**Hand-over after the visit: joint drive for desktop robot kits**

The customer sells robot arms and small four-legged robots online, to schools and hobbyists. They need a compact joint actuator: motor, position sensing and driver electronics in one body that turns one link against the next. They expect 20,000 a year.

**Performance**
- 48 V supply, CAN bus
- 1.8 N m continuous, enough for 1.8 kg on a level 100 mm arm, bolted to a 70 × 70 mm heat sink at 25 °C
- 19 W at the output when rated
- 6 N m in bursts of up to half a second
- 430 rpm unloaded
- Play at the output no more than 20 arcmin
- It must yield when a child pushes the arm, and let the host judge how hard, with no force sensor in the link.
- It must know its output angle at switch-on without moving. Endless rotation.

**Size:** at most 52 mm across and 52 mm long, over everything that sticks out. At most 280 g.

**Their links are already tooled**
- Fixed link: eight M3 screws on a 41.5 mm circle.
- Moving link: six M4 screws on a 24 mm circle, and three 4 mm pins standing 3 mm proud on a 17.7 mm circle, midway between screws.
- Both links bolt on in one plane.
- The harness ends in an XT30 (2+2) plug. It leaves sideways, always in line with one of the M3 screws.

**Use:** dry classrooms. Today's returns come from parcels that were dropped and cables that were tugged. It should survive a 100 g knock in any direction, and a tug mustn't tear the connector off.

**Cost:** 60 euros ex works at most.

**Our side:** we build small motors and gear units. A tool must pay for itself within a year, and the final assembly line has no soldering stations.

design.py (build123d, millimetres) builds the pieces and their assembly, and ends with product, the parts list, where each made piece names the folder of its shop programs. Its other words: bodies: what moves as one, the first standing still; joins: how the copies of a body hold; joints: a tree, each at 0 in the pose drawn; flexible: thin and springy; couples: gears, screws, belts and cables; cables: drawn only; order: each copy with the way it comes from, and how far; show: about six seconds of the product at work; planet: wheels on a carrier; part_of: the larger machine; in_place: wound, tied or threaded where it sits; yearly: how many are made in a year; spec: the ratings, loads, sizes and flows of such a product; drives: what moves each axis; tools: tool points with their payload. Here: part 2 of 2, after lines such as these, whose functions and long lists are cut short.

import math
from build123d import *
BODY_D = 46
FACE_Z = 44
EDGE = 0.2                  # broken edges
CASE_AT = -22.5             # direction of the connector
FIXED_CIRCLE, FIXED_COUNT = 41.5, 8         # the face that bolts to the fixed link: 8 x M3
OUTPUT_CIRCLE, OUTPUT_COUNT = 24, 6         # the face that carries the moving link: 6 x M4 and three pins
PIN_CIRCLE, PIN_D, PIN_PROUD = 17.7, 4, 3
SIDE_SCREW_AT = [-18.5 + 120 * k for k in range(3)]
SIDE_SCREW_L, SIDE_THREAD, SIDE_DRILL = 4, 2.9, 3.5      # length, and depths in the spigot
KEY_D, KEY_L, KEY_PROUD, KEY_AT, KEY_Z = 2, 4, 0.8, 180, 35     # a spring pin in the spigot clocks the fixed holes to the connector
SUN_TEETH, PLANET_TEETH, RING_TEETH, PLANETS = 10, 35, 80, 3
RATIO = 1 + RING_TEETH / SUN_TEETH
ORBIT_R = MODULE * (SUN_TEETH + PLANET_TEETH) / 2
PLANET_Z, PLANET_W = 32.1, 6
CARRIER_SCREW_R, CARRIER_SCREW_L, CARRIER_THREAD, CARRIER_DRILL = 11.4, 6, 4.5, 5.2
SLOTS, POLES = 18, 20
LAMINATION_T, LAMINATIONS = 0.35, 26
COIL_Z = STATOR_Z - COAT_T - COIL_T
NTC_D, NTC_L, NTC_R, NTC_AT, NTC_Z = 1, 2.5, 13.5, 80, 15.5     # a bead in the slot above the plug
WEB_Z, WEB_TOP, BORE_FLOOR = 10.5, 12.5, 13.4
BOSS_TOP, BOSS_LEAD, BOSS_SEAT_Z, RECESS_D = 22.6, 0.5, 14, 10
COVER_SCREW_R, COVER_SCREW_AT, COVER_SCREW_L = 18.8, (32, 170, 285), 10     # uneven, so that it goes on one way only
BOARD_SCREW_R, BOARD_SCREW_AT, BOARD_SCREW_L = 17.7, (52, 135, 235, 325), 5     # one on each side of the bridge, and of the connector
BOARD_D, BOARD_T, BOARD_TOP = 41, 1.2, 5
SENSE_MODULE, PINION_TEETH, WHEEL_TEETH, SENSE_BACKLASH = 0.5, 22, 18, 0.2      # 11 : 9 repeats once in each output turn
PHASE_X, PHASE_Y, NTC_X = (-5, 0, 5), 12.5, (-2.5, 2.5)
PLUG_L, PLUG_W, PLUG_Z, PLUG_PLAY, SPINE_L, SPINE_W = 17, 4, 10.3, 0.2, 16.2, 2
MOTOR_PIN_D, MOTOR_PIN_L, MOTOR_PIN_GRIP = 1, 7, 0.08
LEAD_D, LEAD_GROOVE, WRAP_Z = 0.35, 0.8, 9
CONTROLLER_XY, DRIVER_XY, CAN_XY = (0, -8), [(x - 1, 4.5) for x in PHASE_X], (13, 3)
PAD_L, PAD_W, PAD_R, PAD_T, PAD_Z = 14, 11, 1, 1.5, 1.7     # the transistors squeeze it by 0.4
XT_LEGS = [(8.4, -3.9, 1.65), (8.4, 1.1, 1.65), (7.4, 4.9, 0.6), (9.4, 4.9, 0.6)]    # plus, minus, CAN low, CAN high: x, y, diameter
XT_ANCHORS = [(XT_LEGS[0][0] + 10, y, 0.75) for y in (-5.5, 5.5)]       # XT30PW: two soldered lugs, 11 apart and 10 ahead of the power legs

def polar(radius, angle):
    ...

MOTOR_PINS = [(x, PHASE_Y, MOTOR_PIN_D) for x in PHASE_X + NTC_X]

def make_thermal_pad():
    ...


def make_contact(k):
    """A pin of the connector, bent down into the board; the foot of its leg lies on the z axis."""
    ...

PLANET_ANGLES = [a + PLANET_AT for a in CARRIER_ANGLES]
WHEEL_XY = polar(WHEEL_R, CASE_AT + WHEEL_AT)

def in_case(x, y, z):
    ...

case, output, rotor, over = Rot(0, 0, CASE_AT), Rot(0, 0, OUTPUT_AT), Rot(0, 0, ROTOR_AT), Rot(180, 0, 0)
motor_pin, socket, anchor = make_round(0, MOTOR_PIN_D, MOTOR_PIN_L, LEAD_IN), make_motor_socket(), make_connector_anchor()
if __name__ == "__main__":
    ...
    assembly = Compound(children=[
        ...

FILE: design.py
        case * Pos(*XT_LEGS[3][:2]) * make_contact(3),  # Connector CAN high pin-1
        *[case * Pos(x, y, BOARD_TOP) * anchor for x, y, _ in XT_ANCHORS],  # Connector anchor
        case * Pos(0, PHASE_Y, PAD_Z) * make_thermal_pad(),  # Thermal pad-1
    ])


def copies(piece, count):
    return [f"{piece}-{k + 1}" for k in range(count)]


def bearing(name, k=1):
    return [f"{name} bearing outer ring-{k}", f"{name} bearing inner ring-{k}"] + [f"Output bearing seals-{k}"] * (name == "Output")


def put(names, way=1, travel=15):
    """A straight move along the axis: 1 from the front, -1 from the rear."""
    return {"put": [names] if isinstance(names, str) else names, "from": [0, 0, way], "travel": travel}


def hinge(name, on, moves, xy=(0, 0), z=PLANET_Z):
    return {"name": name, "type": "hinge", "on": on, "moves": moves, "at": [*xy, z], "axis": [0, 0, 1]}


def lead(finish, start, x, side):
    """From its start in the stator, down the plug's inner (-1) or outer (1) groove, to the root of the pin at x."""
    y, down = PHASE_Y + side * (PLUG_W - LEAD_GROOVE) / 2, [0, 0, -1]
    way = [*start, ((x, y, WEB_TOP - 0.5), down), ((x, y, PLUG_Z - EDGE), down), ((x, PHASE_Y + side * MOTOR_PIN_D / 2, WRAP_Z), [0, -side, 0])]
    return {"d": LEAD_D, "finish": finish, "through": [["case", in_case(*at), in_case(*heading)] for at, heading in way]}


MAIN, PILOT = "ball bearing 6706-2RS C3 30x37x4", "ball bearing MR83ZZ 3x8x3"
ROTOR_BEARING, IDLER = "flanged ball bearing MF84ZZ MC4 4x8x3", "flanged ball bearing MF63ZZ 3x6x2.5"
CONNECTOR = "connector XT30PW(2+2)-M, 15 A power and CAN"
CONTACTS = [*copies("Connector power pin", 2), "Connector CAN low pin-1", "Connector CAN high pin-1", *copies("Connector anchor", 2)]
STACKED = copies("Stator lamination", LAMINATIONS)
PINS, SOCKETS = copies("Motor pin", len(MOTOR_PINS)), copies("Motor socket", len(MOTOR_PINS))
CHIPS = ["Controller-1", *copies("Gate driver", len(DRIVER_XY)), "CAN transceiver-1"]
FROM_BEAD = ((*polar(NTC_R, NTC_AT), NTC_Z), [0, 0, -1])
OVER_LEDGE = ((0, PHASE_Y + (PLUG_W - LEAD_GROOVE) / 2, (WEB_TOP + COIL_Z) / 2), [-1, 0, 0])

product = {
    "name": "Joint actuator",
    "yearly": 20000,
    "part_of": "robot arm or leg",
    "pieces": {
        "Housing": {"folder": "housing", "material": "aluminium A380", "finish": "black paint"},
        "Rear cover": {"folder": "rear_cover", "material": "aluminium A380", "finish": "black paint"},
        "Ring gear": {"folder": "ring_gear", "material": "sintered steel", "finish": "sintered steel"},     # all three sintered pieces are Fe-Ni-Cu-Mo FD-0205
        "Output flange": {"folder": "output_flange", "material": "sintered steel", "finish": "sintered steel"},
        "Carrier plate": {"folder": "carrier_plate", "material": "aluminium 7075-T6", "finish": "aluminium"},
        "Planet": {"folder": "planet", "material": "sintered steel", "finish": "steel"},
        "Sun": {"folder": "sun", "material": "case-hardening steel 16MnCr5", "finish": "steel"},
        "Rotor shaft": {"folder": "rotor_shaft", "material": "alloy steel 42CrMo4", "finish": "steel"},
        "Rotor hub": {"folder": "rotor_hub", "material": "aluminium A380", "finish": "aluminium"},
        "Back iron": {"folder": "back_iron", "material": "mild steel S235", "finish": "blackened steel"},
        "Stator lamination": {"folder": "stator_lamination", "material": "electrical steel M270-35A", "finish": "steel"},
        "Encoder pinion": {"folder": "encoder_pinion", "material": "PA6-GF30", "finish": "white plastic"},
        "Encoder wheel": {"folder": "encoder_wheel", "material": "PBT-GF30", "finish": "black plastic"},
        "Driver board": {"folder": "driver_board", "material": "FR4", "finish": "green plastic"},
        "Thermal pad": {"folder": "thermal_pad", "material": "silicone", "finish": "blue rubber"},     # a soft ceramic-filled gap filler, 3 W/m K
        "Stator pad": {"folder": "stator_pad", "material": "silicone", "finish": "blue rubber"},       # the same gap filler
        "Motor plug": {"folder": "motor_plug", "material": "PBT-GF30 V0", "finish": "white plastic"},
        # All thirteen screws come with a locking patch on the thread.
        "Side screw": {"bought": f"ISO10642 M2x{SIDE_SCREW_L}", "finish": "blackened steel"},
        "Cover screw": {"bought": f"ISO10642 M2x{COVER_SCREW_L}", "finish": "blackened steel"},
        "Carrier screw": {"bought": f"ISO4762 M2.5x{CARRIER_SCREW_L}", "finish": "blackened steel"},
        "Board screw": {"bought": f"ISO4762 M2x{BOARD_SCREW_L}"},
        "Drive pin": {"bought": "hardened dowel pin ISO 8734 4 m6 x 8", "material": "steel", "finish": "steel"},
        "Clocking pin": {"bought": "spring pin ISO 8752 2x4", "material": "spring steel", "finish": "blackened steel"},     # its slit is left out
        "Planet axle": {"bought": "hardened and ground needle roller DIN 5402 3x11.8 G2, sorted 0/-0.002", "material": "steel", "finish": "steel"},
        "Needle bearing": {"bought": "drawn-cup needle bearing HK0306 3x6.5x6", "material": "steel", "finish": "steel", "grams": 0.8},     # cup, cage and needles as one
        "Thrust washer": {"bought": "hardened thrust washer 3.1x8x0.2", "material": "steel", "finish": "steel"},
        "Bearing shim": {"bought": "precision shim ring 30.1x32x0.2, from a set of 0.05 to 0.7", "material": "spring steel", "finish": "steel"},
        "Output bearing outer ring": {"bought": MAIN, "material": "steel", "finish": "steel", "grams": 3.1},
        "Output bearing seals": {"bought": MAIN, "finish": "black plastic", "grams": 1.5},
        "Output bearing inner ring": {"bought": MAIN, "material": "steel", "finish": "steel", "grams": 2.5},
        "Pilot bearing outer ring": {"bought": PILOT, "material": "steel", "finish": "steel", "grams": 0.5},
        "Pilot bearing inner ring": {"bought": PILOT, "material": "steel", "finish": "steel", "grams": 0.15},
        "Rotor bearing outer ring": {"bought": ROTOR_BEARING, "material": "steel", "finish": "steel", "grams": 0.45},
        "Rotor bearing inner ring": {"bought": ROTOR_BEARING, "material": "steel", "finish": "steel", "grams": 0.2},
        "Encoder bearing outer ring": {"bought": IDLER, "material": "steel", "finish": "steel", "grams": 0.25},
        "Encoder bearing inner ring": {"bought": IDLER, "material": "steel", "finish": "steel", "grams": 0.1},
        "Wave washer": {"bought": "crest-to-crest wave washer 4.1x5.1, 3 turns of 0.5x0.13 with 2.5 waves, 1.3 free height, 6 N at 0.7", "material": "spring steel", "finish": "blackened steel", "grams": 0.02},
        "Circlip": {"bought": "circlip DIN 471 4x0.4", "material": "spring steel", "finish": "blackened steel", "flexible": True},
        "Rotor magnet": {"bought": "motor rotor arc magnet NdFeB N45SH 9.5x4.7x1.5", "finish": "nickel", "grams": 0.49},
        "Encoder magnet": {"bought": "diametric magnet NdFeB SH 5x1.5", "finish": "nickel", "grams": 0.22},
        "Wheel magnet": {"bought": "diametric magnet NdFeB SH 3x1", "finish": "nickel", "grams": 0.05},
        # Only resin and wire are bought; the maker coats the stack and cures it, then winds it and varnishes it to class F
        "Stator insulation": {"bought": "epoxy resin for slot insulation, class F, 0.15 thick", "material": "epoxy resin", "finish": "green plastic", "grams": 0.9},
        "Winding": {"bought": "motor stator winding of class H enamelled copper wire 0.30, 18 coils of 32 turns in star, 48 V 11 A peak", "finish": "copper", "grams": 10.3},
        "Thermistor": {"bought": "NTC thermistor bead 10k", "finish": "black plastic"},
        "Motor pin": {"bought": "knurled press-in terminal pin 1x7, gold-plated brass", "material": "brass", "finish": "gold"},
        "Motor socket": {"bought": "turned pin receptacle with solder tail for a 1 mm pin, beryllium copper contact, 12 A", "material": "brass", "finish": "gold"},
        "Connector shell": {"bought": CONNECTOR, "finish": "black plastic", "grams": 0.7},
        "Connector power pin": {"bought": CONNECTOR, "finish": "gold", "grams": 0.3},
        "Connector CAN low pin": {"bought": CONNECTOR, "finish": "gold", "grams": 0.05},
        "Connector CAN high pin": {"bought": CONNECTOR, "finish": "gold", "grams": 0.05},
        "Connector anchor": {"bought": CONNECTOR, "material": "brass", "finish": "nickel"},
        "Encoder chip": {"bought": "magnetic angle sensor MA730, 14 bit, QFN 3x3", "finish": "black plastic", "grams": 0.03},
        "MOSFET": {"bought": "MOSFET CSD19537Q3, 100 V 50 A, SON 3.3x3.3", "finish": "black plastic", "grams": 0.04},
        "Controller": {"bought": "microcontroller STM32G431CBU6, QFN 7x7", "finish": "black plastic", "grams": 0.09},
        "Gate driver": {"bought": "half-bridge gate driver UCC27282, 120 V, SON 3x3", "finish": "black plastic", "grams": 0.03},
        "CAN transceiver": {"bought": "CAN transceiver LTC2875, 3.3 V, bus pins proof against 60 V, DFN 3x3", "finish": "black plastic", "grams": 0.03},
    },
    "bodies": {
        "case": ["Housing-1"],
        "output": ["Output flange-1", "Carrier plate-1", "Bearing shim-1", "Pilot bearing outer ring-1", *copies("Output bearing inner ring", 2), *copies("Drive pin", PLANETS),
                   *copies("Planet axle", PLANETS), *copies("Carrier screw", PLANETS), *copies("Thrust washer", 2 * PLANETS)],
        "rotor": ["Rotor shaft-1", "Sun-1", "Rotor hub-1", "Back iron-1", *copies("Rotor magnet", POLES), "Rotor bearing inner ring-1",
                  "Pilot bearing inner ring-1", "Wave washer-1", "Circlip-1", "Encoder pinion-1", "Encoder magnet-1"],
        **{f"planet {k}": [f"Planet-{k}", f"Needle bearing-{k}"] for k in range(1, PLANETS + 1)},
        "encoder wheel": ["Encoder wheel-1", "Wheel magnet-1", "Encoder bearing inner ring-1"],
    },
    "joins": [      # the rotor shaft and the sun's tip slide in their inner rings, which only their balls hold
        *[["Ring gear-1", ring, "press"] for ring in copies("Output bearing outer ring", 2)],
        ["Output flange-1", "Output bearing inner ring-1", "press"], ["Carrier plate-1", "Output bearing inner ring-2", "glue"], ["Clocking pin-1", "Ring gear-1", "press"],
        *[["Output flange-1", pin, "press"] for pin in copies("Drive pin", PLANETS) + copies("Planet axle", PLANETS)],
        ["Output flange-1", "Pilot bearing outer ring-1", "glue"],      # oil-tolerant retaining compound, cured on a centring plug; the recess is open to the front
        *[[f"Planet-{k}", f"Needle bearing-{k}", "press"] for k in range(1, PLANETS + 1)],
        ["Housing-1", "Rotor bearing outer ring-1", "press"],       # to its flange, wet with retaining compound for 180 C, which holds it when the boss is hot
        ["Housing-1", "Encoder bearing outer ring-1", "glue"],
        *[["Housing-1", sheet, "glue"] for sheet in STACKED[:-2]],
        *[[a, b, "press"] for a, b in zip(STACKED, STACKED[1:])],
        ["Stator insulation-1", STACKED[0], "glue"], ["Winding-1", "Stator insulation-1", "tie"], ["Thermistor-1", "Winding-1", "glue"],
        ["Motor plug-1", "Winding-1", "glue"], *[[pin, "Motor plug-1", "press"] for pin in PINS],
        ["Sun-1", "Rotor shaft-1", "press"], ["Rotor hub-1", "Rotor shaft-1", "press"], ["Back iron-1", "Rotor hub-1", "glue"],
        *[[magnet, "Back iron-1", "glue"] for magnet in copies("Rotor magnet", POLES)],
        ["Circlip-1", "Rotor shaft-1", "snap"],
        ["Encoder pinion-1", "Rotor shaft-1", "glue"], ["Encoder magnet-1", "Encoder pinion-1", "glue"],
        ["Encoder wheel-1", "Encoder bearing inner ring-1", "glue"], ["Wheel magnet-1", "Encoder wheel-1", "glue"],
        *[[part, "Driver board-1", "solder"] for part in copies("MOSFET", 6) + CHIPS + copies("Encoder chip", 2) + SOCKETS + CONTACTS],
        ["Thermal pad-1", "Rear cover-1", "glue"], ["Stator pad-1", "Housing-1", "glue"],     # they cling by their own tack
    ],
    "joints": [
        hinge("output", "case", "output", z=FACE_Z),
        hinge("rotor", "case", "rotor", z=BOSS_SEAT_Z),
        *[hinge(f"planet {k + 1}", "output", f"planet {k + 1}", polar(ORBIT_R, a)) for k, a in enumerate(PLANET_ANGLES)],
        hinge("encoder wheel", "case", "encoder wheel", WHEEL_XY, WEB_Z),
    ],
    "couples": [
        {"follows": "rotor", "drive": "output", "ratio": RATIO, "between": ["Sun-1", "Planet-1"], "planet": True},
        *[{"follows": f"planet {k}", "drive": "output", "ratio": -RING_TEETH / PLANET_TEETH, "between": [f"Planet-{k}", "Ring gear-1"], "planet": True} for k in range(1, PLANETS + 1)],
        {"follows": "encoder wheel", "drive": "rotor", "ratio": -PINION_TEETH / WHEEL_TEETH, "between": ["Encoder wheel-1", "Encoder pinion-1"]},
    ],
    "drives": [{"joint": "output", "by": ["Winding-1", "Rotor magnet-1"], "rated": 1.8, "peak": 6, "speed": 430 * 6, "brake": False}],
    "tools": [{"on": "Output flange-1", "at": [0, 0, FACE_Z], "payload_kg": 1.8}],
    # Supply: 48 V (15 to 60 V) from the host at connector pins 1 and 2, 7 A at peak torque, through a 10 A fuse, a surge clamp and a soft start;
    # CAN low and high at pins 3 and 4, through a TVS array and proof against 60 V. Above 62 V on the bus the bridge shorts the winding, which then takes the braking energy.
    # Rails on the board: 48 V to the bridge; 8 V 0.1 A from the step-down converter to the gate drivers; 3.3 V 0.08 A from the regulator to
    # the controller, both encoder chips and the CAN transceiver.
    # Motor: three half bridges, 11 A peak, through sockets, pins and the winding's own three ends. Thermistor: controller input, through the other two pins.
    # Encoders: on the board, under their magnets. No brake, fan or stop button: the host's stop circuit cuts the 48 V.
    "cables": [
        *[lead("copper", [((x, PHASE_Y - (PLUG_W - LEAD_GROOVE) / 2, COIL_Z), [0, 0, -1])], x, -1) for x in PHASE_X],
        lead("white rubber", [FROM_BEAD, OVER_LEDGE], NTC_X[0], 1), lead("white rubber", [FROM_BEAD], NTC_X[1], 1),
    ],
    "order": [
        {"group": "stack", "steps": [       # the die does this, pressing each blank onto the last; the stack leaves it in one piece
            {"put": STACKED[:1]}, *[put(sheet, travel=5) for sheet in STACKED[1:]]]},
        {"group": "plug", "steps": [{"put": ["Motor plug-1"]}, put(PINS, -1, 5)]},
        {"group": "stator", "steps": [      # terminated, varnished and tested on the bench, in a jig that holds the pins true to the flat
            {"put": ["@stack"]}, {"put": ["Stator insulation-1"], "in_place": "poured"}, {"put": ["Winding-1"], "in_place": "wound"},
            put("Thermistor-1", -1, 8), put("@plug", -1, 8)]},
        {"group": "rotor", "steps": [       # it is balanced by spotting the hub's rim, which isn't drawn
            {"put": ["Rotor shaft-1"]}, put("Rotor hub-1"), put("Sun-1"), put("Back iron-1", -1, 20), put(copies("Rotor magnet", POLES), -1)]},
        {"group": "pinion", "steps": [{"put": ["Encoder pinion-1"]}, put("Encoder magnet-1", -1, 5)]},
        {"group": "wheel", "steps": [{"put": ["Encoder wheel-1"]}, put("Wheel magnet-1", -1, 5)]},
        *[{"group": f"planet {k}", "steps": [{"put": [f"Planet-{k}"]}, put(f"Needle bearing-{k}")]} for k in range(1, PLANETS + 1)],
        {"group": "plate", "steps": [{"put": ["Carrier plate-1"]}, put("Bearing shim-1")]},     # picked by gauging the posts against the rear bearing
        {"group": "ring", "steps": [{"put": ["Ring gear-1"]}, {"put": ["Clocking pin-1"], "from": [*polar(1, CASE_AT + KEY_AT), 0], "travel": 8}]},
        {"group": "gear unit", "steps": [       # it takes 1 g of synthetic grease, which is no piece here
            {"put": ["Output flange-1"]}, put(copies("Drive pin", PLANETS)), put(bearing("Pilot")), put(copies("Planet axle", PLANETS), -1, 20),
            put(bearing("Output", 1), -1, 20), put("@ring", -1, 25), put(copies("Thrust washer", PLANETS), -1),
            *[put(f"@planet {k}", -1) for k in range(1, PLANETS + 1)], put(copies("Thrust washer", 2 * PLANETS)[PLANETS:], -1),
            put(bearing("Output", 2), -1), put("@plate", -1), put(copies("Carrier screw", PLANETS), -1)]},
        {"group": "board", "steps": [
            {"put": ["Driver board-1"]}, put(copies("MOSFET", 6) + CHIPS, -1, 5), put(copies("Encoder chip", 2), 1, 5), put(SOCKETS, 1, 8), put(["Connector shell-1", *CONTACTS], 1, 8)]},
        {"group": "cover", "steps": [{"put": ["Rear cover-1"]}, put("Thermal pad-1", 1, 8)]},
        {"put": ["Housing-1"]},
        put(bearing("Rotor"), -1), put(bearing("Encoder"), -1),
        put("Stator pad-1", 1, 30), put("@stator", 1, 35), put("@rotor", 1, 35),      # a guided ram keeps the magnets off the stator
        put("Wave washer-1", -1), put("Circlip-1", -1), put("@pinion", -1), put("@wheel", -1),
        put("@gear unit", 1, 20),       # the nest centres the rotor by its pinion, and turns it until the sun meshes
        *[{"put": [f"Side screw-{k + 1}"], "from": [*polar(1, CASE_AT + a), 0], "travel": 8} for k, a in enumerate(SIDE_SCREW_AT)],
        put("@board", -1), put(copies("Board screw", len(BOARD_SCREW_AT)), -1), put("@cover", -1), put(copies("Cover screw", 3), -1),
    ],
    "show": [{"move": {"output": 120}, "seconds": 1.2}, {"move": {"output": -90}, "seconds": 1.6}, {"move": {"output": 360}, "seconds": 3.2, "steady": True}],
    "spec": {"size": [BODY_D, BODY_D, FACE_Z + PIN_PROUD], "grams": 242, "volts": 48, "watts": 19,
             "mates": [["Ring gear-1", f"PCD {FIXED_CIRCLE}"], ["Output flange-1", f"PCD {OUTPUT_CIRCLE}"]],
             "loads": [{"joint": "output", "newton_metres": 6}]},
}
